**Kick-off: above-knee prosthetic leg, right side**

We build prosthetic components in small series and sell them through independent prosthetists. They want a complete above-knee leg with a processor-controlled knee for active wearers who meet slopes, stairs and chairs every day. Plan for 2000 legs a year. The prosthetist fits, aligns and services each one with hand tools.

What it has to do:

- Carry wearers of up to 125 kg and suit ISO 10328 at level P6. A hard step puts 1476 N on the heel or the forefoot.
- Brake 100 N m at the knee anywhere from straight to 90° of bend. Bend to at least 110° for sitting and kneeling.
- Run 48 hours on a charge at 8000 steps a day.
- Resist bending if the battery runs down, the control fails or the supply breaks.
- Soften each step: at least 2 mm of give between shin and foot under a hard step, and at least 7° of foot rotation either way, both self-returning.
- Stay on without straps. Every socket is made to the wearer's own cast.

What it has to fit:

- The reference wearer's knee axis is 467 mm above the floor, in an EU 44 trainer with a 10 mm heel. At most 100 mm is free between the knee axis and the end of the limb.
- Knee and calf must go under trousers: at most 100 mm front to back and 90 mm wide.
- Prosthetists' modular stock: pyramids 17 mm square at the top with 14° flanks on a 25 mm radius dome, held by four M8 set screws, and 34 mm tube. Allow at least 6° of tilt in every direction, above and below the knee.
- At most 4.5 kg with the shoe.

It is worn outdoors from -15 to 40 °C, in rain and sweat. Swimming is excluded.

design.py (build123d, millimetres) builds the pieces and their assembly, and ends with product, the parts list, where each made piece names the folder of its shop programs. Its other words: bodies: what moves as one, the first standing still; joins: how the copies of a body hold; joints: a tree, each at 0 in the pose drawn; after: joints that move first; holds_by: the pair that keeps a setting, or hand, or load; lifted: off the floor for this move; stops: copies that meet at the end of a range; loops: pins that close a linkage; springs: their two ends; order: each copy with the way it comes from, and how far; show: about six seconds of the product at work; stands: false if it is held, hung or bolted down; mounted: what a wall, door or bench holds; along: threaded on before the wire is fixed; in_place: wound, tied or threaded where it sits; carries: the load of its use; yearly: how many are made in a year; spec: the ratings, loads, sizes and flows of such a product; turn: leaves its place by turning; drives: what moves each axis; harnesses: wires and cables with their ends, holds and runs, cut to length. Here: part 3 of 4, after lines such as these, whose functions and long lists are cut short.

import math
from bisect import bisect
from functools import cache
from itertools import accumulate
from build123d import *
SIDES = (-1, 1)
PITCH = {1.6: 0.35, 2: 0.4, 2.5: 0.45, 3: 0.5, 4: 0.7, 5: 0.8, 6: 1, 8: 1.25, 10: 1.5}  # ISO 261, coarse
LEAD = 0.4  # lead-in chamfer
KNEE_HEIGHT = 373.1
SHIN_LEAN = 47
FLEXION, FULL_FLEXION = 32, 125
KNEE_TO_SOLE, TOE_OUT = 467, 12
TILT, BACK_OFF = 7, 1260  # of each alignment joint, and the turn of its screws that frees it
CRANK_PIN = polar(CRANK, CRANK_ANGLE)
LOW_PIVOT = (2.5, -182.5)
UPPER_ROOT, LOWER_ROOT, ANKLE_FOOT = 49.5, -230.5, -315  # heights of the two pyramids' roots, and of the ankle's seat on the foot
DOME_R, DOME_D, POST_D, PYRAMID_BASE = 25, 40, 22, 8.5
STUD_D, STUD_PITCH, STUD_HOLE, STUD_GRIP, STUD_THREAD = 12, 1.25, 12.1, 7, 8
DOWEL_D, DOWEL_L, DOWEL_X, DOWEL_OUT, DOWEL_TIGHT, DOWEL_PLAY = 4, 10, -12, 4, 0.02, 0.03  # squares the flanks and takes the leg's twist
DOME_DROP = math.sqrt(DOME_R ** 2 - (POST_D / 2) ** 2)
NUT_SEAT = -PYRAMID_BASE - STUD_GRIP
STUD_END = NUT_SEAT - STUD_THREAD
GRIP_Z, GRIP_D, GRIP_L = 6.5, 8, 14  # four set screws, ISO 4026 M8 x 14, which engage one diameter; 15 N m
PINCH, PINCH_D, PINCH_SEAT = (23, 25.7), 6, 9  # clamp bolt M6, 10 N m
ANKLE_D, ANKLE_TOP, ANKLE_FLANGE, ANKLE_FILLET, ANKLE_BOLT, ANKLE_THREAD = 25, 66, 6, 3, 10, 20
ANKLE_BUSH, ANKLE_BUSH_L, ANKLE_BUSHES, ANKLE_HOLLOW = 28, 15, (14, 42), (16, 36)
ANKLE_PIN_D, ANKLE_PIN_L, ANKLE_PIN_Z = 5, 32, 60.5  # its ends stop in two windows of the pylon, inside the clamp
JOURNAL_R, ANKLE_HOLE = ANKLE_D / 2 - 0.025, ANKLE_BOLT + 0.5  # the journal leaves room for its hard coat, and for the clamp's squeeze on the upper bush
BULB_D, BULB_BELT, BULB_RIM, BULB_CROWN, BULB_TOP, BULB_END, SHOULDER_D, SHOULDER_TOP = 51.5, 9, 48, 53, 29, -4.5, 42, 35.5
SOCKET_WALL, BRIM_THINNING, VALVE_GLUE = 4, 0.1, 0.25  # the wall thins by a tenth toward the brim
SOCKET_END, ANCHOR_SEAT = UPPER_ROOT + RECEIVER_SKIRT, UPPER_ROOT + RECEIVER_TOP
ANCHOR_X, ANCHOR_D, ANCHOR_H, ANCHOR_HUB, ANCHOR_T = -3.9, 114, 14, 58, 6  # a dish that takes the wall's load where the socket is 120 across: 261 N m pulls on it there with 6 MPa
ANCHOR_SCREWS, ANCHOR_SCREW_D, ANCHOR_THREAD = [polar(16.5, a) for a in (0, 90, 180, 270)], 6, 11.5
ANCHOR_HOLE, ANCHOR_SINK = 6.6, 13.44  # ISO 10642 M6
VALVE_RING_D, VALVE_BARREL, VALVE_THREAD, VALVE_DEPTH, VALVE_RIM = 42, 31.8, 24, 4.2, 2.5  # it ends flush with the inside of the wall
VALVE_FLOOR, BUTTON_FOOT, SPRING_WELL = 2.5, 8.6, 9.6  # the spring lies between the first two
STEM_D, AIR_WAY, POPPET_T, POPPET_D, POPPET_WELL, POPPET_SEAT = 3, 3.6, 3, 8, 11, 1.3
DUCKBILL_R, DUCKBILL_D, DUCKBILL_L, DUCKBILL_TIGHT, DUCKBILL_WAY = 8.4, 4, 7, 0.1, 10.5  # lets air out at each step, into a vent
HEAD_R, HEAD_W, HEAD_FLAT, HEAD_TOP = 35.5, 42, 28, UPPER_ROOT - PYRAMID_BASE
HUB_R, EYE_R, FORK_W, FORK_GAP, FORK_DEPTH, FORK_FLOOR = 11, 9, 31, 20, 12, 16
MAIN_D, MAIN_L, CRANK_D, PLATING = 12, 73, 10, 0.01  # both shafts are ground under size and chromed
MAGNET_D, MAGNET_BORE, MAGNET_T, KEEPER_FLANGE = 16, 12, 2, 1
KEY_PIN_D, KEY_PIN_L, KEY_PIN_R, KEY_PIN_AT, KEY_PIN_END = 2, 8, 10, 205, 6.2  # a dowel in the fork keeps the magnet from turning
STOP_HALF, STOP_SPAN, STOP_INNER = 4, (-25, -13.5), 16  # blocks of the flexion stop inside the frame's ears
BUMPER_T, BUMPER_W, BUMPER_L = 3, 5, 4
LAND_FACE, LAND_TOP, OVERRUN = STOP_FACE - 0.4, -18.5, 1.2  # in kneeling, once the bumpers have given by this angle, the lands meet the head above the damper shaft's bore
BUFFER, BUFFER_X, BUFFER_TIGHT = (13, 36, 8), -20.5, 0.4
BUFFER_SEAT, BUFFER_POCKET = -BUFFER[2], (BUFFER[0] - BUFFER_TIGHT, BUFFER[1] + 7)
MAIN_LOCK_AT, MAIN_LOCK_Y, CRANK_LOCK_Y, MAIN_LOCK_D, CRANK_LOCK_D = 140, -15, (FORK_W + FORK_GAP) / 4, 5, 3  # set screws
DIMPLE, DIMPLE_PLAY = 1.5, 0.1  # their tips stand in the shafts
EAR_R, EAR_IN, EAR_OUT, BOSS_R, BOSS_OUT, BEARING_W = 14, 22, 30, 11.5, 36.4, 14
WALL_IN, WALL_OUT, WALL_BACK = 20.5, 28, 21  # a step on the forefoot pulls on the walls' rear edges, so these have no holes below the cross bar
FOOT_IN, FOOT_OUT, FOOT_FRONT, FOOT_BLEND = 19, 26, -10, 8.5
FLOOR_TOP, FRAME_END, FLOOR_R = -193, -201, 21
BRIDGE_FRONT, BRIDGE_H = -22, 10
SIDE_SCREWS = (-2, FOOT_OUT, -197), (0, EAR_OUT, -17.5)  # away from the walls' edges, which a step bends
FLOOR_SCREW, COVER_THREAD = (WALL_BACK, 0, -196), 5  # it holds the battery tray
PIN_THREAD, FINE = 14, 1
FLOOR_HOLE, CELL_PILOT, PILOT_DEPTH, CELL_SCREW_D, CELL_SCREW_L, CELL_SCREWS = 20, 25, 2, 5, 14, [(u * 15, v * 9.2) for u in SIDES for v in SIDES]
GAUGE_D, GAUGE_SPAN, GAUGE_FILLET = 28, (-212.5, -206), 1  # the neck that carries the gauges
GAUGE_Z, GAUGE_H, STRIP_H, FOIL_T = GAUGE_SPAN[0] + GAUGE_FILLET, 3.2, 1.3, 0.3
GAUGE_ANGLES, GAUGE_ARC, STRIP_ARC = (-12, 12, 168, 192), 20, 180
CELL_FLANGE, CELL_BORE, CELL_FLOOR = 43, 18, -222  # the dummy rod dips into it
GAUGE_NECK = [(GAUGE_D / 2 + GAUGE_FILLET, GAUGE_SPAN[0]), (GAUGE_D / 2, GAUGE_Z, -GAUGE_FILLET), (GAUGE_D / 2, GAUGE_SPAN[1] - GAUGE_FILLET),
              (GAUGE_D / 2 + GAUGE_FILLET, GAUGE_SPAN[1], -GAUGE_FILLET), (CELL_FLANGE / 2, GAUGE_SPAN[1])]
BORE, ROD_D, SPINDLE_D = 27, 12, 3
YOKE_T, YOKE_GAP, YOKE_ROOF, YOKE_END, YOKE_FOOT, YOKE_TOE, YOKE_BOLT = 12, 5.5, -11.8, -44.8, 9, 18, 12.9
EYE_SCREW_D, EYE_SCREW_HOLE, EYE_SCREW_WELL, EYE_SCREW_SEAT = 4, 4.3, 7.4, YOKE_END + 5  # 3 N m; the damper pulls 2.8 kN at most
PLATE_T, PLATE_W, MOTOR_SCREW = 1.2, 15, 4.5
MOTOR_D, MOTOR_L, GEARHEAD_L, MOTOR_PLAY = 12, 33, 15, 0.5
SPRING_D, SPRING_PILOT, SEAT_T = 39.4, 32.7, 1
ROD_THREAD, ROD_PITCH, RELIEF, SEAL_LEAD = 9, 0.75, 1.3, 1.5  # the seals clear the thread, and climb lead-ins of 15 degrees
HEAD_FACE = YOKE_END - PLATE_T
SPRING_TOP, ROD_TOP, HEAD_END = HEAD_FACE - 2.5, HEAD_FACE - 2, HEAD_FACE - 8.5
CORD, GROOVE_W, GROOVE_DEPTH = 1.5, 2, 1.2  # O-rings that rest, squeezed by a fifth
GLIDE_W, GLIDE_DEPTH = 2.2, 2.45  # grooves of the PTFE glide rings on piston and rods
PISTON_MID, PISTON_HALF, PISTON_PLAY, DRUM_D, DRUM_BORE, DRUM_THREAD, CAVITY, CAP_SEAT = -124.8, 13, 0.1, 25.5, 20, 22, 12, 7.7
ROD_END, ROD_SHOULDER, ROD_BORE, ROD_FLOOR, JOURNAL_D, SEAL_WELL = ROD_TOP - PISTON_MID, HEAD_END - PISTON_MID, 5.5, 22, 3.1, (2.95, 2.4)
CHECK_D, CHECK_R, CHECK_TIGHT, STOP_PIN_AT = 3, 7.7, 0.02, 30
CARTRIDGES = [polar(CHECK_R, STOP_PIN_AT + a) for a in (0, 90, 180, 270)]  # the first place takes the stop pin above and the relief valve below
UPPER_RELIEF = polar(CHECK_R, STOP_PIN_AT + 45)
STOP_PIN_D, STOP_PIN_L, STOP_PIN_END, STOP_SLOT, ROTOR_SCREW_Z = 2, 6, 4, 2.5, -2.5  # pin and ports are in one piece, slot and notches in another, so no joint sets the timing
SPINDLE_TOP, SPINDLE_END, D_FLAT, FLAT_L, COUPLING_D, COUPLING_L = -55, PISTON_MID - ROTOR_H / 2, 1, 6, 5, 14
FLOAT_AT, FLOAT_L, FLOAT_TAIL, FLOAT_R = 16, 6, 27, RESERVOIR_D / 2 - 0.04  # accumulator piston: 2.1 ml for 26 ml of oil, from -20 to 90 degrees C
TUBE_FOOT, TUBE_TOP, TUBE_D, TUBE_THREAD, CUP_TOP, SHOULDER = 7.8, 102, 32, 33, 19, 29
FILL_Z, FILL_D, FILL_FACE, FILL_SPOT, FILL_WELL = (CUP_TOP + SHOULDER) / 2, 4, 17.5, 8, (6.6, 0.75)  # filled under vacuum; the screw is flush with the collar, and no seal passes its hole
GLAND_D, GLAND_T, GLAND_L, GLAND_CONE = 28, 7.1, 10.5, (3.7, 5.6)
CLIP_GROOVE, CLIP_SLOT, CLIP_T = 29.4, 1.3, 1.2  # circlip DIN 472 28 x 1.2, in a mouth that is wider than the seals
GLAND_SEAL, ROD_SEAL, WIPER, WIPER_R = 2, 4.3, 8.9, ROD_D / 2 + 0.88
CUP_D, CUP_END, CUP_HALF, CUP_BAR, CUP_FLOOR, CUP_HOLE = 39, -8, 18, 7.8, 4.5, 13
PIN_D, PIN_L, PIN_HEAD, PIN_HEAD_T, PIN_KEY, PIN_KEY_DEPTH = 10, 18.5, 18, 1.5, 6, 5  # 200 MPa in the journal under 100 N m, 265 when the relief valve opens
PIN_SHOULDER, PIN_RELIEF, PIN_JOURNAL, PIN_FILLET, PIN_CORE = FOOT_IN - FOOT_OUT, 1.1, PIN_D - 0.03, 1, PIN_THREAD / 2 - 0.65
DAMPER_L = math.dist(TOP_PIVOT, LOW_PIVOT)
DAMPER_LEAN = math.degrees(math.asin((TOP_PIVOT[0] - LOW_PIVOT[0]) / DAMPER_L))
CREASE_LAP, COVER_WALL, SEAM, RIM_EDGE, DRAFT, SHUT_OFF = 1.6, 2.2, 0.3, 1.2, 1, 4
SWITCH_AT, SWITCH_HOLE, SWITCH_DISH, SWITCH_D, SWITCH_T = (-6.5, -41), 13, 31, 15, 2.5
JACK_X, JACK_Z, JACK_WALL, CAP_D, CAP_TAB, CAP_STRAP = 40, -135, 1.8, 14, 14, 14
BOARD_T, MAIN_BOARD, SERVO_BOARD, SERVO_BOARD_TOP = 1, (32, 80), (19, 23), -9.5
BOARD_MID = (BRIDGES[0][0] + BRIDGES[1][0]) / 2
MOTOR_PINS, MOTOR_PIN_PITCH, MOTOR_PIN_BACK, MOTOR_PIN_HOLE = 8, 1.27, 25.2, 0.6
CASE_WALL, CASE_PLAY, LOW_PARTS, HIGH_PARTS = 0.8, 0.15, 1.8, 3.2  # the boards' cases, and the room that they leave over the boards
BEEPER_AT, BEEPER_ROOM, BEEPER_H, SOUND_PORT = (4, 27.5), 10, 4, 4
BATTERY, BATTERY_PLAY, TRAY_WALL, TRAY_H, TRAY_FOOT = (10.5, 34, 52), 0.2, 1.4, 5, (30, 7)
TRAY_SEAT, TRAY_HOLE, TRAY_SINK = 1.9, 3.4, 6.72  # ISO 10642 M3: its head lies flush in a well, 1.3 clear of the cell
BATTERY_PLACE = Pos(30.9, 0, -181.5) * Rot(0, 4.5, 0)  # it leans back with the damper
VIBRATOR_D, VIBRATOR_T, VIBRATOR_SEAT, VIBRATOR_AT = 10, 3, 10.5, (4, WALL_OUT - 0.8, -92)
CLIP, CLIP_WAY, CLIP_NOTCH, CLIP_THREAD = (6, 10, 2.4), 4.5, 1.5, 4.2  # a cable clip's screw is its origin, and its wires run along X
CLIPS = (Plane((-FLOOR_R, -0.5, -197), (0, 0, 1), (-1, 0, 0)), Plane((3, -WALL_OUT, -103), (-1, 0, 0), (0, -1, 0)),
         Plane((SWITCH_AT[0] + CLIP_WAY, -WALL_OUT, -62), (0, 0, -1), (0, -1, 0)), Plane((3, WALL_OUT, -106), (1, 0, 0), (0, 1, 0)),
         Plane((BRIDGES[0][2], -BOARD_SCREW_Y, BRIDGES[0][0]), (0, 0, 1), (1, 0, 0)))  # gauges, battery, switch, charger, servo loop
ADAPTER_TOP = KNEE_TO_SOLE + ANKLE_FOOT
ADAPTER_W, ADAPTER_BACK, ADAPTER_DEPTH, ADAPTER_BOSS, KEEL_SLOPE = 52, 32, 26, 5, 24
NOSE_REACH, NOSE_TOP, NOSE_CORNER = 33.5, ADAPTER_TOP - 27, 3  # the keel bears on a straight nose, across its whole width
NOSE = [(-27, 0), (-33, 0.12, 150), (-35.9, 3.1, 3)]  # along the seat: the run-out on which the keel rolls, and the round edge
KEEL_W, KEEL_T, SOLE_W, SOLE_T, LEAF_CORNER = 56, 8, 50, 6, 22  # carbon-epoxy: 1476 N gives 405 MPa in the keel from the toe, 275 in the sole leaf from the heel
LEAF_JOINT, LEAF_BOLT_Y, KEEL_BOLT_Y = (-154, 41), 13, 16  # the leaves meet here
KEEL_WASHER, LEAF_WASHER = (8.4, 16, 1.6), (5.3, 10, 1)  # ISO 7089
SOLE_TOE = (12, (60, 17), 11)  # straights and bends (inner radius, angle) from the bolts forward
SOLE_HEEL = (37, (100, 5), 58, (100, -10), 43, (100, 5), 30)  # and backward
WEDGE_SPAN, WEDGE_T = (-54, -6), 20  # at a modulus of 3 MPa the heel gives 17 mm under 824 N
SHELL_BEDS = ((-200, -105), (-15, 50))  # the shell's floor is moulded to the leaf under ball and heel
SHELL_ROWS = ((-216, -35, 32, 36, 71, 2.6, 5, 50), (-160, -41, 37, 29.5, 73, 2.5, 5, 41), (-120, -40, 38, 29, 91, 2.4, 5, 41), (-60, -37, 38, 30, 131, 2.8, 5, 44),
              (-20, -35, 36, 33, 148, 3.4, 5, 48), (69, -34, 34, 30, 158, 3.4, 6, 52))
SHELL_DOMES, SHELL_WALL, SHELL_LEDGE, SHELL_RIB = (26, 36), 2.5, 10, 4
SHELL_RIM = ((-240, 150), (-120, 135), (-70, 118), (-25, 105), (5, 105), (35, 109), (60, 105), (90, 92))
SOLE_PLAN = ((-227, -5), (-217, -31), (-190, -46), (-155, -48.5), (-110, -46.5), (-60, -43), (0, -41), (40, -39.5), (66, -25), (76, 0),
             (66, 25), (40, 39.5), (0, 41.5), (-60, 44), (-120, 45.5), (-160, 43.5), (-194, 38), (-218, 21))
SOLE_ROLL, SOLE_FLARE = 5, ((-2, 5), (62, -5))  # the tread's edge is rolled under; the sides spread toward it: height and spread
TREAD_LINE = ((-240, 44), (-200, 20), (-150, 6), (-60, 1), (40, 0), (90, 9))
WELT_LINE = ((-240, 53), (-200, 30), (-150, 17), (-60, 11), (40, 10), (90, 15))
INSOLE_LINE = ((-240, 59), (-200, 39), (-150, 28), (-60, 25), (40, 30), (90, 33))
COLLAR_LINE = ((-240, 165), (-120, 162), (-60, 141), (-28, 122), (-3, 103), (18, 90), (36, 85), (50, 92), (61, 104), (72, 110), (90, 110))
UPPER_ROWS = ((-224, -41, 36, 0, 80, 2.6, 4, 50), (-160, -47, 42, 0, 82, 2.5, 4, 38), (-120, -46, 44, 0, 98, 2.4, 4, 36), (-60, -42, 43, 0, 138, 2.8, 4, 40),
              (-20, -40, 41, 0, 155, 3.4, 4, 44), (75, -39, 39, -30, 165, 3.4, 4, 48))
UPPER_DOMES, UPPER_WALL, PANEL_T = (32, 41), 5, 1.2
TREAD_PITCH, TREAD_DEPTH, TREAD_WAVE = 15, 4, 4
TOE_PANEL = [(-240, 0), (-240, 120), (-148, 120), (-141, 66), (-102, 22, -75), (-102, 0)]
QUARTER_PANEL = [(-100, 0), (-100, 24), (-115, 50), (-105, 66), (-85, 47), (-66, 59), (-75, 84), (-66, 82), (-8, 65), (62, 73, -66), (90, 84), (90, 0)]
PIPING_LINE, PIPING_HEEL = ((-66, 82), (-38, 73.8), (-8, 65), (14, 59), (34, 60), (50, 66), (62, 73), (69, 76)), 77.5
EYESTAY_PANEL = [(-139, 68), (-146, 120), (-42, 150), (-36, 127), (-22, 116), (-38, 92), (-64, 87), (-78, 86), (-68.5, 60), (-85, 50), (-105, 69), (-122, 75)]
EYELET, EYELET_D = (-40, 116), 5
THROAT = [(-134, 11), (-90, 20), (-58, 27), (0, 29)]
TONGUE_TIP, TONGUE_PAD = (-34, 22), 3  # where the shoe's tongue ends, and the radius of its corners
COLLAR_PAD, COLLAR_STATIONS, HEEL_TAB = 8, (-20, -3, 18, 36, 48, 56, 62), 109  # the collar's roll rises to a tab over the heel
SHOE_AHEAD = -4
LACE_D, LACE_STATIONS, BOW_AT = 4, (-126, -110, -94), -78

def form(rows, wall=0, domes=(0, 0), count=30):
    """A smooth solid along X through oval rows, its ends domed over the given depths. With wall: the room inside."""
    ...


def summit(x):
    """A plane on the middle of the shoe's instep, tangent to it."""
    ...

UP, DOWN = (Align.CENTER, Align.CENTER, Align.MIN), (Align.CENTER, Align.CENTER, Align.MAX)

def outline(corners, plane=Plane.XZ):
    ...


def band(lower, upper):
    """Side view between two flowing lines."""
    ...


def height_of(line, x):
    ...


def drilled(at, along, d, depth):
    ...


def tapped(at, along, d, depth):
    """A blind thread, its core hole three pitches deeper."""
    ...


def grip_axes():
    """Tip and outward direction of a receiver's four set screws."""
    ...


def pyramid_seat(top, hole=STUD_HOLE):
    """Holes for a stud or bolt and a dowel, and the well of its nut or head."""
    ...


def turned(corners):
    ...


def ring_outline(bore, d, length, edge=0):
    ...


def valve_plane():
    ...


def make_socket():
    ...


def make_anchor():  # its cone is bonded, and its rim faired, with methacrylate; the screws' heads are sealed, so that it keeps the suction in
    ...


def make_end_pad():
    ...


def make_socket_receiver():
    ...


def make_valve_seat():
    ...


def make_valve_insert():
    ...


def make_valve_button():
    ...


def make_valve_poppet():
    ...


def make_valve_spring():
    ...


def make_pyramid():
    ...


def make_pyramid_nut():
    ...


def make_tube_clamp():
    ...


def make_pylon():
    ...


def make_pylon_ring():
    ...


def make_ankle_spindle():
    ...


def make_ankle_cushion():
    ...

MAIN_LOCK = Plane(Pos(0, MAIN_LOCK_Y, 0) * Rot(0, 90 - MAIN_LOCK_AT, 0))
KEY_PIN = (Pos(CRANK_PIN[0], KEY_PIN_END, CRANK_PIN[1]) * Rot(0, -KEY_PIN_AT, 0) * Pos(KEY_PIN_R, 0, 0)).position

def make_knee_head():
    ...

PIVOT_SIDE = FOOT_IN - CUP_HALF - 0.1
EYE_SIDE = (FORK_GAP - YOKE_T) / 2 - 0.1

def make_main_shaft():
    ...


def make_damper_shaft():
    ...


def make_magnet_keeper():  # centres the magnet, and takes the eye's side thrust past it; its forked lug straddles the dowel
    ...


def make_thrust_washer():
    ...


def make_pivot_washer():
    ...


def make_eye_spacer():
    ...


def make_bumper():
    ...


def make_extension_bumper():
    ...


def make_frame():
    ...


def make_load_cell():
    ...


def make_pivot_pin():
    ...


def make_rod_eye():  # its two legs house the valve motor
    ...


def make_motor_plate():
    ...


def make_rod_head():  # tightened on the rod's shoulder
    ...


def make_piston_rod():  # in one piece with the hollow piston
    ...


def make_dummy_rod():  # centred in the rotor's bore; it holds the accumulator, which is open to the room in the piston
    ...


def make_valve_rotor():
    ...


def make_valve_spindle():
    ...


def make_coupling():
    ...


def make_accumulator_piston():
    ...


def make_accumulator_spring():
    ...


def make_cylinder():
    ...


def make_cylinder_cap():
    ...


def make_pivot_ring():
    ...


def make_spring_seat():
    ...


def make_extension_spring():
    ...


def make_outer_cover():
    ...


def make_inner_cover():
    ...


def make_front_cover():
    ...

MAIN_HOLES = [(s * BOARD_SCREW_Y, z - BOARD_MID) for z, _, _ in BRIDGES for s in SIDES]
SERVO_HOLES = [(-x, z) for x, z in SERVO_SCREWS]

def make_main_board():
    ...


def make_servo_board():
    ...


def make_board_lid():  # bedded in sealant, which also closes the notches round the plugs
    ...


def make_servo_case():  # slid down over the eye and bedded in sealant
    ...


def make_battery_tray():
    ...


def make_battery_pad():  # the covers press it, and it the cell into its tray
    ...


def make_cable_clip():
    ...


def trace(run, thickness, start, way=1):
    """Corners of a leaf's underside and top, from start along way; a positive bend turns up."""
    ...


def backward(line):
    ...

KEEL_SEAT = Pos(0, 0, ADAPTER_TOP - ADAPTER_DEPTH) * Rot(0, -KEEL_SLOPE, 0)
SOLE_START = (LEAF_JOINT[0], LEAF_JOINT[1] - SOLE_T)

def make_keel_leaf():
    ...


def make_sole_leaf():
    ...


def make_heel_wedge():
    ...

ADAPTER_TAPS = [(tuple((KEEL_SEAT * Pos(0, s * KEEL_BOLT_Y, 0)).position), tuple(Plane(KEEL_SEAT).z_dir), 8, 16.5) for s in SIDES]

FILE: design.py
def make_foot_adapter():
    with BuildPart() as adapter:
        with BuildSketch(Plane.XY.offset(ADAPTER_TOP - ADAPTER_BOSS)):
            with Locations(((ADAPTER_BACK - ADAPTER_W / 2) / 2, 0)):
                SlotOverall(ADAPTER_BACK + ADAPTER_W / 2, ADAPTER_W)
        extrude(amount=-2 * ADAPTER_DEPTH)
        with Locations((0, 0, ADAPTER_TOP)):
            Cylinder(DOME_D / 2, ADAPTER_BOSS, align=DOWN)
        with BuildSketch(Plane.XY.offset(NOSE_TOP)):
            RectangleRounded(2 * NOSE_REACH, ADAPTER_W, NOSE_CORNER)
        extrude(amount=-ADAPTER_DEPTH)
        seat = [*NOSE, (NOSE[-1][0], ADAPTER_W), (ADAPTER_W, ADAPTER_W), (ADAPTER_W, 0)]
        extrude(KEEL_SEAT * outline(seat), ADAPTER_W, both=True, mode=Mode.INTERSECT)
        pyramid_seat(ADAPTER_TOP, ANKLE_HOLE)
        for hole in ADAPTER_TAPS:
            tapped(*hole)
    return adapter.part


@cache
def shell_room():
    """The room in the foot shell, less the sole leaf's beds and two hoods under which its ends are caught."""
    with BuildPart() as room:
        add(form(SHELL_ROWS, SHELL_WALL, SHELL_DOMES))
        for run, way in ((SOLE_TOE, -1), (SOLE_HEEL, 1)):
            x, z = trace(run, SOLE_T, SOLE_START, way)[1][-1]
            rise = sum(step[1] for step in run if isinstance(step, tuple))
            hood = [(-SHELL_LEDGE, 0.1), (0.1, 0.1), (0.1, -4 * SOLE_T), (SHELL_RIB, -4 * SOLE_T), (SHELL_RIB, SHELL_RIB), (-SHELL_LEDGE, SHELL_RIB)]
            tip = Pos(x + SHOE_AHEAD, 0, z) * Rot(0, -way * rise, 0)
            extrude(tip * outline([(way * u, v) for u, v in hood]), SOLE_W, both=True, mode=Mode.SUBTRACT)
        under = [*backward(trace(SOLE_TOE, SOLE_T, SOLE_START, -1)[0])[:-1], *trace(SOLE_HEEL, SOLE_T, SOLE_START)[0][1:]]
        (x0, z0), (x1, z1) = under[0], under[-1]
        with BuildSketch(Plane.XZ.shift_origin((SHOE_AHEAD, 0, 0))):
            for start, end in SHELL_BEDS:
                with Locations(((start + end) / 2, 0)):
                    Rectangle(end - start, ADAPTER_TOP)
            add(outline([*under, (x1 + 2, z1), (x1 + 2, 0), (x0 - 2, 0), (x0 - 2, z0)], Plane.XY), mode=Mode.INTERSECT)
        extrude(amount=SOLE_W, both=True, mode=Mode.SUBTRACT)
    return room.part


def make_foot_shell():
    with BuildPart() as shell:
        add(form(SHELL_ROWS, 0, SHELL_DOMES))
        extrude(band(TREAD_LINE, SHELL_RIM), 70, both=True, mode=Mode.INTERSECT)
        add(shell_room(), mode=Mode.SUBTRACT)
    return shell.part


# ---------------------------------------------------------------- bought: the trainer, by its moulded and sewn parts
def sole_layer(lower, upper):
    with BuildPart() as layer:
        for z, grow in SOLE_FLARE:
            with BuildSketch(Plane.XY.offset(z)):
                with BuildLine():
                    Spline(*((x + grow * (x + 140) / 216, y + grow * y / 44) for x, y in SOLE_PLAN), periodic=True)
                make_face()
        loft(ruled=True)
        extrude(band(lower, upper), 70, both=True, mode=Mode.INTERSECT)
    return layer.part


def make_outsole():
    wave = [(TREAD_WAVE * (-1) ** k, 15 * k) for k in range(-4, 5)]
    with BuildSketch() as groove:
        with BuildLine():
            a, b = Spline(*wave), Spline(*((x + TREAD_PITCH / 2.5, y) for x, y in wave))
            Line(a @ 0, b @ 0)
            Line(a @ 1, b @ 1)
        make_face()
    with BuildPart() as sole:
        add(sole_layer(TREAD_LINE, WELT_LINE))
        fillet(sole.faces().sort_by(SortBy.AREA)[-2:].sort_by(Axis.Z)[0].edges(), SOLE_ROLL)
        with BuildPart(mode=Mode.SUBTRACT):
            with BuildSketch():
                with Locations(*((k * TREAD_PITCH, 0) for k in range(-14, 5) if k not in (-4, -3))):
                    add(groove.sketch)
            extrude(amount=50, both=True)
            extrude(band([(x, z - 9) for x, z in TREAD_LINE], [(x, z + TREAD_DEPTH) for x, z in TREAD_LINE]), 70, both=True, mode=Mode.INTERSECT)
    return sole.part


def make_midsole():
    return sole_layer(WELT_LINE, INSOLE_LINE)


@cache
def shoe_layer(outside, inside):
    with BuildPart() as layer:
        add(form(UPPER_ROWS, outside, UPPER_DOMES))
        extrude(band(INSOLE_LINE, COLLAR_LINE), 70, both=True, mode=Mode.INTERSECT)
        add(form(UPPER_ROWS, inside, UPPER_DOMES), mode=Mode.SUBTRACT)
    return layer.part


def throat():
    return outline([*THROAT, *((x, -y) for x, y in THROAT[::-1])], Plane.XY.offset(PIPING_HEEL))


def make_shoe_upper():
    with BuildPart() as upper:
        add(shoe_layer(0, UPPER_WALL))
        extrude(throat(), ADAPTER_TOP, dir=(0, 0, 1), mode=Mode.SUBTRACT)
    return upper.part


def make_shoe_tongue():
    with BuildSketch(Plane.XY.offset(PIPING_HEEL)) as tip:
        with Locations((TONGUE_TIP[0], 0)):
            RectangleRounded(ADAPTER_TOP, 2 * THROAT[-1][1], TONGUE_TIP[1], align=(Align.MAX, Align.CENTER))
    with BuildPart() as tongue:
        add(form(UPPER_ROWS, -TONGUE_PAD, UPPER_DOMES))
        extrude(throat() & tip.sketch, ADAPTER_TOP, dir=(0, 0, 1), mode=Mode.INTERSECT)
        add(form(UPPER_ROWS, UPPER_WALL, UPPER_DOMES), mode=Mode.SUBTRACT)
    return tongue.part


def make_shoe_panel(side_view):
    with BuildPart() as panel:
        add(shoe_layer(-PANEL_T, 0))
        extrude(outline(side_view), 70, both=True, mode=Mode.INTERSECT)
    return panel.part


def make_shoe_quarter():
    with BuildPart() as quarter:
        add(make_shoe_panel(QUARTER_PANEL))
        add(make_shoe_piping(), mode=Mode.SUBTRACT)
    return quarter.part


def make_eyestay():
    with BuildPart() as stay:
        add(make_shoe_panel(EYESTAY_PANEL))
        extrude(throat(), ADAPTER_TOP, dir=(0, 0, 1), mode=Mode.SUBTRACT)
        drilled((EYELET[0], -SOLE_W, EYELET[1]), (0, 1, 0), EYELET_D, 2 * SOLE_W)
    return stay.part


def strand(*points, d=LACE_D):
    path = Edge.make_spline([Vector(*p) for p in points])
    return Solid.sweep(Face(Wire.make_circle(d / 2, Plane(path @ 0, z_dir=path % 0))), Wire([path]))


def round_the_heel(line, height, depth, d):
    """A cord that runs along both sides of the shoe, so deep under its skin, and crosses the heel at a height."""
    skin = form(UPPER_ROWS, depth, UPPER_DOMES)
    sides = [sorted((hit[0] for hit in skin.find_intersection_points(Axis((x, 0, z), (0, 1, 0)))), key=lambda p: p.Y) for x, z in line]
    heel = max((hit[0] for hit in skin.find_intersection_points(Axis((0, 0, height), (1, 0, 0)))), key=lambda p: p.X)
    with BuildPart() as cord:
        add(strand(*(pair[0] for pair in sides), heel, *(pair[-1] for pair in sides[::-1]), d=d))
    return cord.part


def make_shoe_piping():
    return round_the_heel(PIPING_LINE, PIPING_HEEL, -PANEL_T, 3 * PANEL_T)


def make_shoe_collar():
    return round_the_heel([(x, height_of(COLLAR_LINE, x)) for x in COLLAR_STATIONS], HEEL_TAB, UPPER_WALL - COLLAR_PAD / 2, COLLAR_PAD)


def make_lacing():
    with BuildPart() as cross:
        add(strand((-7, -19, 0), (0, 0, 2), (7, 19, 0)))
        add(strand((7, -19, 0), (0, 0, 4), (-7, 19, 0)))
    return cross.part


def make_lace_bow():
    with BuildPart() as bow:
        with Locations((0, 0, 4)):
            Sphere(1.3 * LACE_D)
        for side in SIDES:
            with Locations(Pos(2, side * 15, 7) * Rot(side * 10, 0, 0)):
                Torus(11.5, LACE_D / 2)
            add(strand((-2, side * 2.5, 2.5), (-10, side * 20, 0), (-20, side * 36, -14), (-32, side * 46, -42)))
    return bow.part


# ---------------------------------------------------------------- bought: standard parts
KEY = {1.6: 1.5, 2: 1.5, 2.5: 1.5, 3: 2, 4: 2.5, 5: 3, 6: 4, 8: 6, 10: 8}


def make_screw(d, length, head, high, style="cap"):
    crown = {"cap": [(head / 2, 0), (head / 2, 0.9 * high), (head / 2 - 0.1 * high, high), (0, high)],
             "button": [(head / 2, 0), (head / 2, 0.15 * high), (0.42 * d, high, -0.6 * head), (0, high)],
             "sunk": [(head / 2, 0), (0, 0)]}[style]
    with BuildPart() as screw:
        revolve(outline([(0, -length), (0.38 * d, -length), (d / 2, 0.12 * d - length), (d / 2, -high if style == "sunk" else 0), *crown]), Axis.Z)
        with BuildSketch(Plane.XY.offset(crown[-1][1])):
            RegularPolygon(KEY[d] / 2, 6, major_radius=False)
        extrude(amount=-0.55 * high, mode=Mode.SUBTRACT)
    return screw.part


def make_set_screw(d, length):
    with BuildPart() as screw:
        Cylinder(d / 2, length, align=DOWN)
        chamfer(screw.edges().sort_by(Axis.Z)[0], min(0.12 * d, 0.6))
        with BuildSketch():
            RegularPolygon(d / 4, 6, major_radius=False)
        extrude(amount=-0.55 * d, mode=Mode.SUBTRACT)
    return screw.part


def make_lock_nut():  # ISO 7040 M5
    with BuildPart() as nut:
        with BuildSketch():
            RegularPolygon(4, 6, major_radius=False)
        extrude(amount=4.7)
        Cylinder(3.7, 6.2, align=UP)
        Hole(2.5)
    return nut.part


def make_o_ring(bore, cord):
    with BuildPart() as ring:
        Torus((bore + cord) / 2, cord / 2)
    return ring.part


def make_glide_ring(face_d, way):
    """A PTFE ring on the sliding face, and the O-ring that presses it; way is 1 on a rod, -1 in a bore."""
    with BuildPart() as ring:
        with BuildSketch(Plane.XZ):
            with Locations((face_d / 2 + way * 0.55, 0)):
                Rectangle(1.1, GLIDE_W - 0.2)
            with Locations((face_d / 2 + way * 1.85, 0)):
                Circle(0.89)
        revolve(axis=Axis.Z)
    return ring.part


def make_lip_seal():  # a PTFE jacket round a light spring, open toward the oil
    inner, outer = SPINDLE_D / 2, SEAL_WELL[0]
    return turned([(inner, 0), (outer, 0), (outer, -2.1), (outer - 0.4, -2.1), (outer - 0.4, -0.7), (inner + 0.4, -0.7), (inner + 0.4, -2.1), (inner, -2.1)])


def make_washer(bore, d, thickness):
    return turned(ring_outline(bore, d, thickness))


def make_dowel(d, length):  # ISO 8734
    return turned(ring_outline(0, d, length, 0.08 * d))


def make_wrapped_bush(bore, length, d=None):  # ISO 3547
    return turned(ring_outline(bore + 0.02, d or bore + 2, length, 0.3))


def make_needle_bearing(bore, width):  # drawn cup, HK series, with a lip seal at each end
    with BuildPart() as bearing:
        revolve(outline(ring_outline(bore + 0.02, bore + 4, width, LEAD)), Axis.Z)
        drilled((0, 0, 1), (0, 0, 1), bore + 0.6, width - 2)
        with Locations((0, 0, 3)), PolarLocations(bore / 2 + 0.76, 2 * bore - 2):
            Cylinder(0.75, width - 6, align=UP)
    return bearing.part

def make_circlip():  # DIN 472
    with BuildPart() as clip:
        with BuildSketch():
            Circle(CLIP_GROOVE / 2)
            with Locations((0, -0.55)):
                Circle(CLIP_GROOVE / 2 - 2.35, mode=Mode.SUBTRACT)
            with Locations((-4.7, -11.1), (4.7, -11.1)):
                Circle(2.1)
                Circle(1, mode=Mode.SUBTRACT)
            Rectangle(5.4, CLIP_GROOVE, align=(Align.CENTER, Align.MAX), mode=Mode.SUBTRACT)
        extrude(amount=CLIP_T)
    return clip.part


def make_cartridge():  # a check valve lets oil out of the piston, so that the spindle bears no pressure; a relief valve lets it in
    with BuildPart() as valve:
        revolve(outline(ring_outline(1.8, CHECK_D, PISTON_HALF - CAVITY / 2, 0.2)), Axis.Z)
        with Locations((0, 0, 4)):
            Sphere(1.1)
    return valve.part


def make_expulsion_valve():
    with BuildPart() as valve:
        revolve(outline(ring_outline(DUCKBILL_D - 1.2, DUCKBILL_D, DUCKBILL_L, 0.2)), Axis.Z)
        revolve(outline([(0.9, 1), (1.6, 1), (0, 6), (0, 4)]), Axis.Z)
    return valve.part


def make_valve_motor():  # a planetary gearhead on a brushless motor, with a pin header for its windings and Hall sensors
    with BuildPart() as motor:
        Cylinder(MOTOR_D / 2 - 0.05, GEARHEAD_L, align=DOWN)
        Cylinder(MOTOR_D / 2 - 0.15, MOTOR_L, align=DOWN)
        Cylinder(2, 0.8, align=UP)
        with Locations((0, 0, -MOTOR_PIN_BACK)), GridLocations(0, MOTOR_PIN_PITCH, 1, MOTOR_PINS):
            Cylinder(0.2, 7.6, rotation=(0, 90, 0), align=UP)
        Cylinder(SPINDLE_D / 2 + 0.03, 9, mode=Mode.SUBTRACT)
        with GridLocations(2 * MOTOR_SCREW, 0, 2, 1):
            Cylinder(0.8, 5, mode=Mode.SUBTRACT)
    return motor.part


def make_motor_shaft():
    with BuildPart() as shaft:
        with Locations((0, 0, -4.4)):
            Cylinder(SPINDLE_D / 2, 14.4, align=UP)
        with Locations((0, D_FLAT, 1)):
            Box(SPINDLE_D, SPINDLE_D, 10, align=(Align.CENTER, Align.MIN, Align.MIN), mode=Mode.SUBTRACT)
    return shaft.part


def make_ring_magnet():
    return turned(ring_outline(MAGNET_BORE, MAGNET_D, MAGNET_T))


def make_battery():
    with BuildPart() as cell:
        Box(*BATTERY)
        fillet(cell.edges().filter_by(Axis.Z), 3)
    return cell.part


def make_vibrator():
    return turned(ring_outline(0, VIBRATOR_D, VIBRATOR_T, 0.2))


def make_mode_switch():
    return turned([(0, 0), (0, SWITCH_T + 1), (4, SWITCH_T + 1), (5, SWITCH_T, 1.2), (SWITCH_D / 2, SWITCH_T), (SWITCH_D / 2, 0)])


def make_foil(height, arc):
    with BuildPart() as foil:
        revolve(outline(ring_outline(GAUGE_D + 0.06, GAUGE_D + 2 * FOIL_T, height), Plane.XZ.rotated((0, 0, -arc / 2))), Axis.Z, arc)
    return foil.part


def make_gauge_potting():  # fills the primed groove over gauges, strip and soldered leads
    with BuildPart() as potting:
        revolve(outline([*((r, z, *(-bend for bend in arc)) for r, z, *arc in GAUGE_NECK), (CELL_FLANGE / 2, GAUGE_SPAN[0])]), Axis.Z)
        for z, height, angle, arc in (*((GAUGE_Z, GAUGE_H, a, GAUGE_ARC) for a in GAUGE_ANGLES), (GAUGE_Z + GAUGE_H, STRIP_H, STRIP_ARC / 2, STRIP_ARC)):
            revolve(Pos(0, 0, z) * outline(ring_outline(CELL_BORE, GAUGE_D + 2 * FOIL_T, height), Plane.XZ.rotated((0, 0, angle - arc / 2))), Axis.Z, arc, mode=Mode.SUBTRACT)
        for x, y in CELL_SCREWS:
            drilled((x, y, FLOOR_TOP), (0, 0, -1), CELL_SCREW_D, CELL_SCREW_L)
    return potting.part


def make_charge_socket():
    return turned([(0, -10), (0, 0.5), (0.65, 0.5), (0.65, -7.5), (1.95, -7.5), (1.95, 1.5), (5.1, 1.5), (5.1, 0), (4, 0), (4, -10)])


def make_socket_nut():
    with BuildPart() as nut:
        with BuildSketch():
            RegularPolygon(5, 6, major_radius=False)
            Circle(4, mode=Mode.SUBTRACT)
        extrude(amount=-2)
    return nut.part


def make_charge_cap():
    with BuildPart() as cap:
        revolve(outline([(0, 1.5), (0, 3.5), (CAP_D / 2, 3.5), (CAP_D / 2, 1.5), (2.3, 1.5), (2.3, -2.4), (1.8, -3), (0.8, -3), (0.8, 1.5)]), Axis.Z)
        for reach, width, thickness in ((4 - CAP_TAB, 8, 1.5), (CAP_STRAP, 4.5, 1)):  # pull tab and strap
            with BuildSketch(Plane.XY.offset(3.5)):
                with Locations((reach / 2, 0)):
                    SlotCenterToCenter(abs(reach), width)
            extrude(amount=-thickness)
        with Locations((CAP_STRAP, 0, 0)):
            add(turned([(0, 3), (1.25, 3), (1.25, -JACK_WALL), (1.8, -JACK_WALL), (0.9, -JACK_WALL - 2), (0, -JACK_WALL - 2)]))
    return cap.part


# ---------------------------------------------------------------- where the links stand
SHIN = Pos(0, 0, KNEE_HEIGHT) * Rot(0, SHIN_LEAN, 0)
THIGH = SHIN * Rot(0, FLEXION, 0)
TUBE = SHIN * Pos(LOW_PIVOT[0], 0, LOW_PIVOT[1]) * Rot(0, DAMPER_LEAN, 0)
ROD = TUBE * Pos(0, 0, DAMPER_L)
PISTON = ROD * Pos(0, 0, PISTON_MID)
FOOT = SHIN * Pos(0, 0, -KNEE_TO_SOLE) * Rot(0, 0, -TOE_OUT)
ANKLE = FOOT * Pos(0, 0, ADAPTER_TOP)
LAST = FOOT * Pos(-SHOE_AHEAD, 0, 0)
FLIP, REARWARD = Rot(180, 0, 0), Rot(0, 90, 0)
OUTWARD = {side: Rot(-90 * side, 0, 0) for side in SIDES}
ROOTS = THIGH * Pos(0, 0, UPPER_ROOT), SHIN * Pos(0, 0, LOWER_ROOT) * FLIP
DUMMY = PISTON * FLIP
CRANK_PLACE = THIGH * Pos(CRANK_PIN[0], 0, CRANK_PIN[1])
KEEPER = CRANK_PLACE * Pos(0, FORK_GAP / 2 - EYE_SIDE, 0) * OUTWARD[1] * Rot(0, 0, -KEY_PIN_AT)
FILL = TUBE * Pos(FILL_FACE, 0, FILL_Z) * REARWARD
GLANDS = TUBE * Pos(0, 0, TUBE_TOP - GLAND_L), TUBE * Pos(0, 0, TUBE_FOOT + GLAND_L) * FLIP
JACK = SHIN * Pos(JACK_X, 0, JACK_Z) * REARWARD
MAIN_PLACE = SHIN * Plane((BRIDGE_FRONT, 0, BOARD_MID), x_dir=(0, -1, 0), z_dir=(-1, 0, 0)).location
SERVO_PLACE = ROD * Plane((0, YOKE_T / 2, 0), x_dir=(-1, 0, 0), z_dir=(0, 1, 0)).location
GRIPS = [root * Plane(tip + out * GRIP_L, z_dir=out).location for root in ROOTS for tip, out in grip_axes()]
VALVE = THIGH * valve_plane().offset(VALVE_GLUE).location

if __name__ == "__main__":
    grip_screw, cap, clip, cartridge, bumper = make_set_screw(GRIP_D, GRIP_L), make_cylinder_cap(), make_circlip(), make_cartridge(), make_bumper()
    cover_screw = make_screw(3, 6, 5.7, 1.65, "button")
    assembly = Compound(children=[
        THIGH * make_socket(),  # Socket-1
        THIGH * Pos(ANCHOR_X, 0, ANCHOR_SEAT) * make_anchor(),  # Anchor-1
        *[THIGH * Pos(x, y, ANCHOR_SEAT + ANCHOR_T) * make_screw(ANCHOR_SCREW_D, 16, ANCHOR_SINK, 3.72, "sunk") for x, y in ANCHOR_SCREWS],  # Anchor screw
        THIGH * Pos(ANCHOR_X, 0, ANCHOR_SEAT + ANCHOR_T) * make_end_pad(),  # End pad-1
        ROOTS[0] * make_socket_receiver(),  # Socket receiver-1
        VALVE * make_valve_seat(),  # Valve seat-1
        VALVE * make_valve_insert(),  # Valve insert-1
        VALVE * Pos(DUCKBILL_R, 0, -VALVE_DEPTH) * make_expulsion_valve(),  # Expulsion valve-1
        VALVE * Pos(0, 0, VALVE_RIM - 0.6) * make_o_ring(VALVE_THREAD, CORD),  # Insert seal-1
        VALVE * make_valve_button(),  # Valve button-1
        VALVE * Pos(0, 0, VALVE_FLOOR) * make_valve_spring(),  # Valve spring-1
        VALVE * Pos(0, 0, -POPPET_T) * make_valve_poppet(),  # Valve poppet-1
        VALVE * Pos(0, 0, POPPET_SEAT / 2) * make_o_ring(STEM_D, CORD),  # Poppet seal-1
        ROOTS[0] * make_pyramid(),  # Pyramid-1
        ROOTS[0] * Pos(0, 0, NUT_SEAT) * FLIP * make_pyramid_nut(),  # Pyramid nut-1
        *[seat * Pos(DOWEL_X, 0, DOWEL_OUT) * FLIP * make_dowel(DOWEL_D, DOWEL_L) for seat in (THIGH * Pos(0, 0, HEAD_TOP), ANKLE)],  # Pyramid dowel
        *[place * grip_screw for place in GRIPS],  # Alignment screw
        THIGH * make_knee_head(),  # Knee head-1
        THIGH * Pos(0, -MAIN_L / 2, 0) * OUTWARD[1] * Rot(0, 0, -MAIN_LOCK_AT) * make_main_shaft(),  # Main shaft-1
        THIGH * MAIN_LOCK.offset(MAIN_D / 2 - DIMPLE + 8).location * make_set_screw(MAIN_LOCK_D, 8),  # Main shaft screw-1
        CRANK_PLACE * Pos(0, -FORK_W / 2, 0) * OUTWARD[1] * make_damper_shaft(),  # Damper shaft-1
        *[CRANK_PLACE * Pos(CRANK_D / 2 - DIMPLE + 5, s * CRANK_LOCK_Y, 0) * REARWARD * make_set_screw(CRANK_LOCK_D, 5) for s in SIDES],  # Damper shaft screw
        THIGH * Pos(KEY_PIN) * OUTWARD[1] * make_dowel(KEY_PIN_D, KEY_PIN_L),  # Keeper dowel-1
        KEEPER * make_magnet_keeper(),  # Magnet keeper-1
        KEEPER * Pos(0, 0, KEEPER_FLANGE) * make_ring_magnet(),  # Ring magnet-1
        ROD * Pos(0, -FORK_GAP / 2, 0) * OUTWARD[1] * make_eye_spacer(),  # Eye spacer-1
        SHIN * make_frame(),  # Frame-1
        *[SHIN * Pos(0, s * (EAR_IN + BOSS_OUT - BEARING_W) / 2, 0) * OUTWARD[s] * make_needle_bearing(MAIN_D, BEARING_W) for s in SIDES],  # Knee bearing
        *[SHIN * Pos(0, s * EAR_IN, 0) * OUTWARD[-s] * make_thrust_washer() for s in SIDES],  # Thrust washer
        *[SHIN * Pos(STOP_HALF, s * (STOP_INNER + BUMPER_W / 2), (STOP_SPAN[1] + LAND_TOP) / 2) * REARWARD * bumper for s in SIDES],  # Bumper
        SHIN * Pos(BUFFER_X, 0, BUFFER_SEAT / 2) * make_extension_bumper(),  # Extension bumper-1
        ROOTS[1] * make_load_cell(),  # Load cell-1
        *[SHIN * Pos(x, y, FLOOR_TOP) * make_screw(CELL_SCREW_D, CELL_SCREW_L, 8.5, 5) for x, y in CELL_SCREWS],  # Load cell screw
        *[SHIN * Pos(0, 0, GAUGE_Z) * Rot(0, 0, a) * make_foil(GAUGE_H, GAUGE_ARC) for a in GAUGE_ANGLES],  # Strain gauge
        SHIN * Pos(0, 0, GAUGE_Z + GAUGE_H) * Rot(0, 0, STRIP_ARC / 2) * make_foil(STRIP_H, STRIP_ARC),  # Bridge strip-1
        SHIN * make_gauge_potting(),  # Gauge potting-1
        *[TUBE * Pos(0, s * FOOT_OUT, 0) * OUTWARD[s] * make_pivot_pin() for s in SIDES],  # Pivot pin
        *[TUBE * Pos(0, s * (FOOT_IN - PIVOT_SIDE), 0) * OUTWARD[s] * make_pivot_washer() for s in SIDES],  # Pivot washer
        TUBE * make_cylinder(),  # Cylinder-1
        FILL * make_screw(FILL_D, 4, 7.6, 2.2, "button"),  # Fill screw-1
        FILL * Pos(0, 0, -FILL_WELL[1] / 2) * make_o_ring(FILL_D, 1),  # Fill seal-1
        TUBE * make_pivot_ring(),  # Pivot ring-1
        *[TUBE * Pos(0, s * (CUP_HALF - 0.2), 0) * OUTWARD[-s] * make_wrapped_bush(PIN_D, 10) for s in SIDES],  # Pivot bearing
        *[place * cap for place in GLANDS],  # Cylinder cap
        *[place * Pos(0, 0, GLAND_T + 0.05) * clip for place in GLANDS],  # Circlip
        *[place * Pos(0, 0, GLAND_SEAL) * make_o_ring(24.5, CORD) for place in GLANDS],  # Cap seal
        *[place * Pos(0, 0, ROD_SEAL) * make_glide_ring(ROD_D, 1) for place in GLANDS],  # Rod seal
        *[place * Pos(0, 0, WIPER) * make_o_ring(ROD_D, 1) for place in GLANDS],  # Rod wiper
        TUBE * Pos(0, 0, SHOULDER) * make_spring_seat(),  # Spring seat-1
        TUBE * Pos(0, 0, SHOULDER + SEAT_T) * make_extension_spring(),  # Extension spring-1
        PISTON * make_piston_rod(),  # Piston rod-1
        DUMMY * make_dummy_rod(),  # Dummy rod-1
        PISTON * make_glide_ring(BORE, -1),  # Piston seal-1
        *[place * Pos(x, y, CAVITY / 2) * cartridge for place in (PISTON, DUMMY) for x, y in CARTRIDGES[1:]],  # Check valve
        DUMMY * Pos(*CARTRIDGES[0], PISTON_HALF) * FLIP * make_cartridge(),  # Relief valve-1
        PISTON * Pos(*UPPER_RELIEF, PISTON_HALF) * FLIP * make_cartridge(),  # Upper relief valve-1
        PISTON * Pos(*CARTRIDGES[0], STOP_PIN_END) * make_dowel(STOP_PIN_D, STOP_PIN_L),  # Stop pin-1
        PISTON * Pos(0, 0, CAVITY / 2 + SEAL_WELL[1]) * make_lip_seal(),  # Spindle seal-1
        PISTON * make_valve_rotor(),  # Valve rotor-1
        PISTON * Pos(0, D_FLAT + 3, ROTOR_SCREW_Z) * OUTWARD[1] * make_set_screw(2, 3),  # Rotor screw-1
        ROD * Pos(0, 0, SPINDLE_TOP) * make_valve_spindle(),  # Valve spindle-1
        ROD * Pos(0, 0, SPINDLE_TOP - FLAT_L) * make_coupling(),  # Coupling-1
        DUMMY * Pos(0, 0, FLOAT_AT) * make_accumulator_piston(),  # Accumulator piston-1
        DUMMY * Pos(0, 0, FLOAT_AT + FLOAT_L / 2) * make_o_ring(7.5, CORD),  # Accumulator seal-1
        DUMMY * Pos(0, 0, FLOAT_AT + FLOAT_L) * make_accumulator_spring(),  # Accumulator spring-1
        ROD * make_rod_head(),  # Rod head-1
        ROD * Pos(0, 0, HEAD_FACE) * make_motor_plate(),  # Motor plate-1
        ROD * Pos(0, 0, YOKE_END) * Rot(0, 0, 90) * FLIP * make_valve_motor(),  # Valve motor-1
        ROD * Pos(0, 0, YOKE_END) * Rot(0, 180, 0) * make_motor_shaft(),  # Motor shaft-1
        *[ROD * Pos(0, s * MOTOR_SCREW, HEAD_FACE) * FLIP * make_screw(1.6, 3, 3, 1.6) for s in SIDES],  # Motor screw
        ROD * make_rod_eye(),  # Rod eye-1
        ROD * Pos(0, -YOKE_T / 2, 0) * OUTWARD[1] * make_wrapped_bush(CRANK_D, YOKE_T),  # Eye bearing-1
        *[ROD * Pos(s * YOKE_BOLT, 0, EYE_SCREW_SEAT) * make_screw(EYE_SCREW_D, 12, 7, 4) for s in SIDES],  # Eye screw
        SERVO_PLACE * make_servo_board(),  # Servo board-1
        *[SERVO_PLACE * Pos(x, y, BOARD_T) * make_screw(2, 4, 4, 1.6, "button") for x, y in SERVO_HOLES],  # Servo board screw
        ROD * make_servo_case(),  # Servo case-1
        MAIN_PLACE * make_main_board(),  # Main board-1
        *[MAIN_PLACE * Pos(x, y, BOARD_T) * make_screw(2.5, 5, 4.7, 1.4, "button") for x, y in MAIN_HOLES],  # Board screw
        MAIN_PLACE * make_board_lid(),  # Board lid-1
        MAIN_PLACE * Pos(*BEEPER_AT, BOARD_T + BEEPER_H + CASE_WALL) * make_washer(0, 2 * SOUND_PORT, 0.3),  # Sound membrane-1
        *[SHIN * place.location * make_cable_clip() for place in CLIPS],  # Cable clip
        *[SHIN * place.offset(CLIP[2]).location * make_screw(2.5, 6, 4.7, 1.4, "button") for place in CLIPS[:-1]],  # Clip screw
        SHIN * CLIPS[-1].offset(CLIP[2]).location * make_screw(2.5, 5, 4.7, 1.4, "button"),  # Board screw-5
        SHIN * make_battery_tray(),  # Battery tray-1
        SHIN * BATTERY_PLACE * make_battery(),  # Battery-1
        SHIN * BATTERY_PLACE * Pos(BATTERY[0] / 2, 0, 0) * REARWARD * make_battery_pad(),  # Battery pad-1
        SHIN * Pos(VIBRATOR_AT) * OUTWARD[1] * make_vibrator(),  # Vibrator-1
        SHIN * Pos(SWITCH_AT[0], -WALL_OUT, SWITCH_AT[1]) * OUTWARD[-1] * make_mode_switch(),  # Mode switch-1
        SHIN * make_front_cover(),  # Front cover-1
        SHIN * make_inner_cover(),  # Inner cover-1
        SHIN * make_outer_cover(),  # Outer cover-1
        *[SHIN * Pos(x, s * (y + COVER_WALL), z) * OUTWARD[s] * cover_screw for s in SIDES for x, y, z in SIDE_SCREWS],  # Side screw
        SHIN * Pos(FLOOR_SCREW) * Pos(TRAY_SEAT, 0, 0) * REARWARD * make_screw(3, 6, TRAY_SINK, 1.86, "sunk"),  # Tray screw-1
        JACK * make_charge_socket(),  # Charge socket-1
        JACK * Pos(0, 0, -JACK_WALL) * make_socket_nut(),  # Charge socket nut-1
        JACK * make_charge_cap(),  # Charge cap-1
        ROOTS[1] * make_tube_clamp(),  # Tube clamp-1
        ROOTS[1] * Pos(PINCH[0], PINCH_SEAT, PINCH[1]) * OUTWARD[1] * make_screw(PINCH_D, 20, 10, 6),  # Clamp bolt-1
        ANKLE * make_pylon(),  # Pylon-1
        ANKLE * Pos(0, 0, SHOULDER_TOP) * make_pylon_ring(),  # Pylon ring-1
        *[ANKLE * Pos(0, 0, z) * make_wrapped_bush(ANKLE_D, ANKLE_BUSH_L, ANKLE_BUSH) for z in ANKLE_BUSHES],  # Ankle bearing
        ANKLE * make_ankle_cushion(),  # Ankle cushion-1
        ANKLE * make_ankle_spindle(),  # Ankle spindle-1
        ANKLE * Pos(0, -ANKLE_PIN_L / 2, ANKLE_PIN_Z) * OUTWARD[1] * make_dowel(ANKLE_PIN_D, ANKLE_PIN_L),  # Ankle pin-1
        ANKLE * Pos(0, 0, -STUD_GRIP) * FLIP * make_screw(ANKLE_BOLT, 25, 16, 10),  # Ankle bolt-1
        FOOT * make_foot_adapter(),  # Foot adapter-1
        FOOT * make_keel_leaf(),  # Keel leaf-1
        FOOT * make_sole_leaf(),  # Sole leaf-1
        *[FOOT * KEEL_SEAT * Pos(0, s * KEEL_BOLT_Y, -KEEL_T) * FLIP * make_washer(*KEEL_WASHER) for s in SIDES],  # Keel washer
        *[FOOT * KEEL_SEAT * Pos(0, s * KEEL_BOLT_Y, -KEEL_T - KEEL_WASHER[2]) * FLIP * make_screw(8, 25, 13, 8) for s in SIDES],  # Keel bolt
        *[FOOT * Pos(SOLE_START[0], s * LEAF_BOLT_Y, SOLE_START[1]) * FLIP * make_screw(5, 25, 11.2, 3.1, "sunk") for s in SIDES],  # Leaf bolt
        *[FOOT * Pos(LEAF_JOINT[0], s * LEAF_BOLT_Y, LEAF_JOINT[1] + KEEL_T) * make_washer(*LEAF_WASHER) for s in SIDES],  # Leaf washer
        *[FOOT * Pos(LEAF_JOINT[0], s * LEAF_BOLT_Y, LEAF_JOINT[1] + KEEL_T + LEAF_WASHER[2]) * make_lock_nut() for s in SIDES],  # Leaf nut
        *[FOOT * Pos(0, y, 0) * OUTWARD[-1] * make_heel_wedge() for y in (0, WEDGE_T)],  # Heel wedge
        LAST * make_foot_shell(),  # Foot shell-1
        LAST * make_outsole(),  # Outsole-1
        LAST * make_midsole(),  # Midsole-1
        LAST * make_shoe_upper(),  # Shoe upper-1
        LAST * make_shoe_tongue(),  # Shoe tongue-1
        LAST * make_shoe_collar(),  # Shoe collar-1
        LAST * make_shoe_panel(TOE_PANEL),  # Toe cap-1
        LAST * make_shoe_quarter(),  # Shoe quarter-1
        LAST * make_shoe_piping(),  # Shoe piping-1
        LAST * make_eyestay(),  # Eyestay-1
        *[LAST * summit(x) * make_lacing() for x in LACE_STATIONS],  # Lacing
        LAST * summit(BOW_AT) * make_lace_bow(),  # Lace bow-1
    ])


def at(frame, *point):
    return [round(v, 3) for v in (frame * Pos(*point or (0, 0, 0))).position]


def way(frame, *direction):
    return [round(v, 6) for v in ((frame * Pos(*direction)).position - frame.position).normalized()]


def copies(name, last, first=1):
    return [f"{name}-{k}" for k in range(first, last + 1)]


def put(names, frame=None, direction=(0, 0, 1), travel=30):
    names = [n if n[0] == "@" or n[-1].isdigit() else n + "-1" for n in ([names] if isinstance(names, str) else names)]
    return {"put": names, "from": way(frame, *direction), "travel": travel} if frame else {"put": names}


def group(name, *steps):
    return {"group": name, "steps": list(steps)}


def thread(male, d, pitch, start, end):
    start, end = (p if isinstance(p, tuple) else (0, 0, p) for p in (start, end))
    return {"male": male, "d": d, "pitch": pitch, "from": start, "to": end}


def unit(name, material, finish, grams, **more):
    return {"bought": name, "material": material, "finish": finish, "grams": grams, **more}


def needle(name, grams):
    return unit(f"drawn cup needle bearing {name}", "bearing steel 100Cr6", "bright steel", grams)


def bush(size, grams):
    return unit(f"wrapped composite bush {size}", "mild steel strip with sintered bronze and PTFE lining", "tin-plated steel", grams)


def alignment(k, name, on, moves, receiver, pyramid):
    """A pyramid tilts about its dome's centre once its four set screws are backed out; they are then tightened with thread locker."""
    screws = range(4 * k + 1, 4 * k + 5)
    return [{"name": name, "type": "ball", "on": on, "moves": moves, "at": at(ROOTS[k], 0, 0, -DOME_DROP), "axis": way(SHIN if k else THIGH, 0, 0, 1),
             "range": {"tilt": [-TILT, TILT], "lean": [-TILT, TILT], "turn": [-2, 2]}, "after": {f"set screw {n}": BACK_OFF for n in screws},
             "holds_by": [f"Alignment screw-{screws[0]}", pyramid], "lifted": True},  # all four screws hold it
            *({"name": f"set screw {n}", "type": "screw", "on": receiver, "moves": f"set screw {n}", "at": at(GRIPS[n - 1]), "axis": way(GRIPS[n - 1], 0, 0, 1),
               "pitch": PITCH[GRIP_D], "range": [0, BACK_OFF]} for n in screws)]


def alignment_screws(k):
    return [put(f"Alignment screw-{n + 1}", GRIPS[n], travel=25) for n in range(4 * k, 4 * k + 4)]

def moment(seconds, flexion, valve, shock=0, twist=0):
    return {"move": {"knee": flexion - FLEXION, "valve": valve, "ankle.slide": shock, "ankle.turn": twist, "socket alignment.lean": 0}, "seconds": seconds}


def loom(name, after, ref, far, run, wires, holds=None):
    """Wires from a socket of the main board to a unit; points and directions are the shin's. wires: net, colour, amps, from pin 1 on."""
    return {"name": name, "after": after, "ends": {"main": {"board": "Main board-1", "ref": ref}, "far": far}, "holds": holds or {},
            "runs": [{"via": ["main", *(at(SHIN, *p) if isinstance(p, tuple) else p for p in run), "far"], "dressed": "board" not in far}],
            "wires": [[net, f"main.{k + 1}", f"far.{k + 1}", f"AWG30 flex {colour}", amps] for k, (net, colour, amps) in enumerate(wires)]}


def leads(copy, point, out, row, by="lead", pitch=1):
    return {"on": copy, "by": by, "at": at(SHIN, *point), "out": way(SHIN, *out), "row": way(SHIN, *row), "pitch": pitch}


def clipped(k):
    place, copy = SHIN * CLIPS[k].location, f"Cable clip-{k + 1}"
    return {"clip": {"by": copy, "at": at(place, 0, CLIP_WAY, CLIP_NOTCH / 2), "along": way(place, *X), "after": copy}}


ALLOY, STAINLESS, ACETAL, HARD = "aluminium 7075-T6", "stainless steel 303", "acetal (POM)", "bearing steel 100Cr6"
ROD_STEEL = "alloy steel 42CrMo4"
GRAPHITE, ANODISED, BLACK = "#3b3e40 plastic", "#33363b anodised aluminium", "#1b1c1e anodised aluminium"
MADE = {
    "Socket": ("copolyester", "#939a9e gloss plastic"),
    "Anchor": (ALLOY, "aluminium"),
    "End pad": ("foam", "light grey foam"),
    "Socket receiver": (ALLOY, "aluminium"),
    "Valve seat": ("PVC", "white plastic", thread(False, VALVE_THREAD, FINE, -VALVE_DEPTH, 1.3)),
    "Valve insert": (ACETAL, "black plastic", thread(True, VALVE_THREAD, FINE, -VALVE_DEPTH, 1)),
    "Valve button": (STAINLESS, "stainless steel", thread(True, STEM_D, PITCH[STEM_D], -POPPET_T, 0)),
    "Valve poppet": ("brass C360", "brass", thread(False, STEM_D, PITCH[STEM_D], 0, POPPET_T)),
    "Valve spring": ("stainless steel 304", "stainless steel"),
    "Pyramid": (ROD_STEEL, "nickel", thread(True, STUD_D, STUD_PITCH, STUD_END, NUT_SEAT + 2.5)),
    "Pyramid nut": (ROD_STEEL, "nickel", thread(False, STUD_D, STUD_PITCH, 0, STUD_THREAD)),
    "Knee head": (ALLOY, ANODISED),
    "Main shaft": (HARD, "bright steel"),
    "Damper shaft": (HARD, "bright steel"),
    "Eye spacer": (ACETAL, "black plastic"),
    "Magnet keeper": ("brass C360", "brass"),
    "Frame": (ALLOY, ANODISED, *(thread(False, PIN_THREAD, FINE, *((LOW_PIVOT[0], s * y, LOW_PIVOT[1]) for y in (FOOT_IN, FOOT_OUT))) for s in SIDES)),
    "Thrust washer": (ACETAL, "black plastic"),
    "Bumper": ("rubber NBR", "black rubber"),
    "Extension bumper": ("TPU", "black rubber"),
    "Load cell": (ROD_STEEL, "nickel"),
    "Pivot pin": ("case-hardening steel 16MnCr5", "bright steel", thread(True, PIN_THREAD, FINE, PIN_SHOULDER, -PIN_RELIEF)),
    "Pivot washer": (ACETAL, "black plastic"),
    "Cylinder": (ALLOY, ANODISED, thread(True, TUBE_THREAD, FINE, TUBE_FOOT, CUP_TOP - 2)),
    "Pivot ring": (ALLOY, "aluminium", thread(False, TUBE_THREAD, FINE, TUBE_FOOT + 1.8, CUP_TOP)),
    "Cylinder cap": (ALLOY, ANODISED),
    "Spring seat": ("stainless steel 304", "stainless steel"),
    "Extension spring": ("spring steel", "blackened steel"),
    "Piston rod": (ROD_STEEL, "chrome", thread(False, DRUM_THREAD, ROD_PITCH, -PISTON_HALF, -CAP_SEAT - RELIEF), thread(True, ROD_THREAD, ROD_PITCH, ROD_SHOULDER + RELIEF, ROD_END)),
    "Dummy rod": (ROD_STEEL, "chrome", thread(True, DRUM_THREAD, ROD_PITCH, CAP_SEAT, PISTON_HALF)),
    "Valve rotor": (STAINLESS, "stainless steel"),
    "Valve spindle": (STAINLESS, "stainless steel"),
    "Coupling": ("brass C360", "brass"),
    "Accumulator piston": ("brass C360", "brass"),
    "Accumulator spring": ("spring steel", "steel"),
    "Rod head": (ROD_STEEL, "nickel", thread(False, ROD_THREAD, ROD_PITCH, HEAD_END, ROD_TOP)),
    "Motor plate": ("stainless steel 304", "stainless steel"),
    "Rod eye": (ALLOY, ANODISED),
    "Servo board": ("FR4", "green"),
    "Main board": ("FR4", "green"),
    "Servo case": ("PA6", "black plastic"),
    "Board lid": ("PA6", "black plastic"),
    "Battery tray": ("PC-ABS V0", "black plastic"),
    "Battery pad": ("foam", "dark grey foam"),
    "Cable clip": ("PA6", "black plastic"),
    "Front cover": ("PC-ABS", GRAPHITE),
    "Inner cover": ("PC-ABS", GRAPHITE),
    "Outer cover": ("PC-ABS", GRAPHITE),
    "Tube clamp": (ROD_STEEL, "nickel"),
    "Pylon": (ALLOY, "aluminium"),
    "Pylon ring": ("rubber EPDM", "black rubber"),
    "Ankle cushion": ("rubber NR", "#2c2d2f rubber"),
    "Ankle spindle": (ALLOY, ANODISED),
    "Foot adapter": (ALLOY, BLACK),
    "Heel wedge": ("foam", "dark grey foam"),  # microcellular polyurethane of 550 kg a cubic metre
    "Foot shell": ("TPU", "#ddd6cc rubber"),
}
SCREWS = {"Alignment screw": "ISO4026 M8x14", "Main shaft screw": "ISO4026 M5x8", "Damper shaft screw": "ISO4026 M3x5", "Rotor screw": "ISO4026 M2x3",
          "Motor screw": "ISO4762 M1.6x3", "Eye screw": "ISO4762 M4x12", "Servo board screw": "ISO7045 M2x4", "Board screw": "ISO7380 M2.5x5",
          "Side screw": "ISO7380 M3x6", "Clamp bolt": "ISO4762 M6x20", "Keel bolt": "ISO4762 M8x25", "Keel washer": "ISO7089 M8",
          "Leaf bolt": "ISO10642 M5x25", "Leaf washer": "ISO7089 M5", "Leaf nut": "ISO7040 M5",
          "Anchor screw": "ISO10642 M6x16", "Load cell screw": "ISO4762 M5x14", "Fill screw": "ISO7380 M4x4", "Clip screw": "ISO7380 M2.5x6", "Ankle bolt": "ISO4762 M10x25",
          "Tray screw": "ISO10642 M3x6"}
O_RINGS = {"Insert seal": "24x1.5", "Poppet seal": "3x1.5", "Cap seal": "24.5x1.5", "Rod wiper": "12x1", "Accumulator seal": "7.5x1.5", "Fill seal": "4x1"}
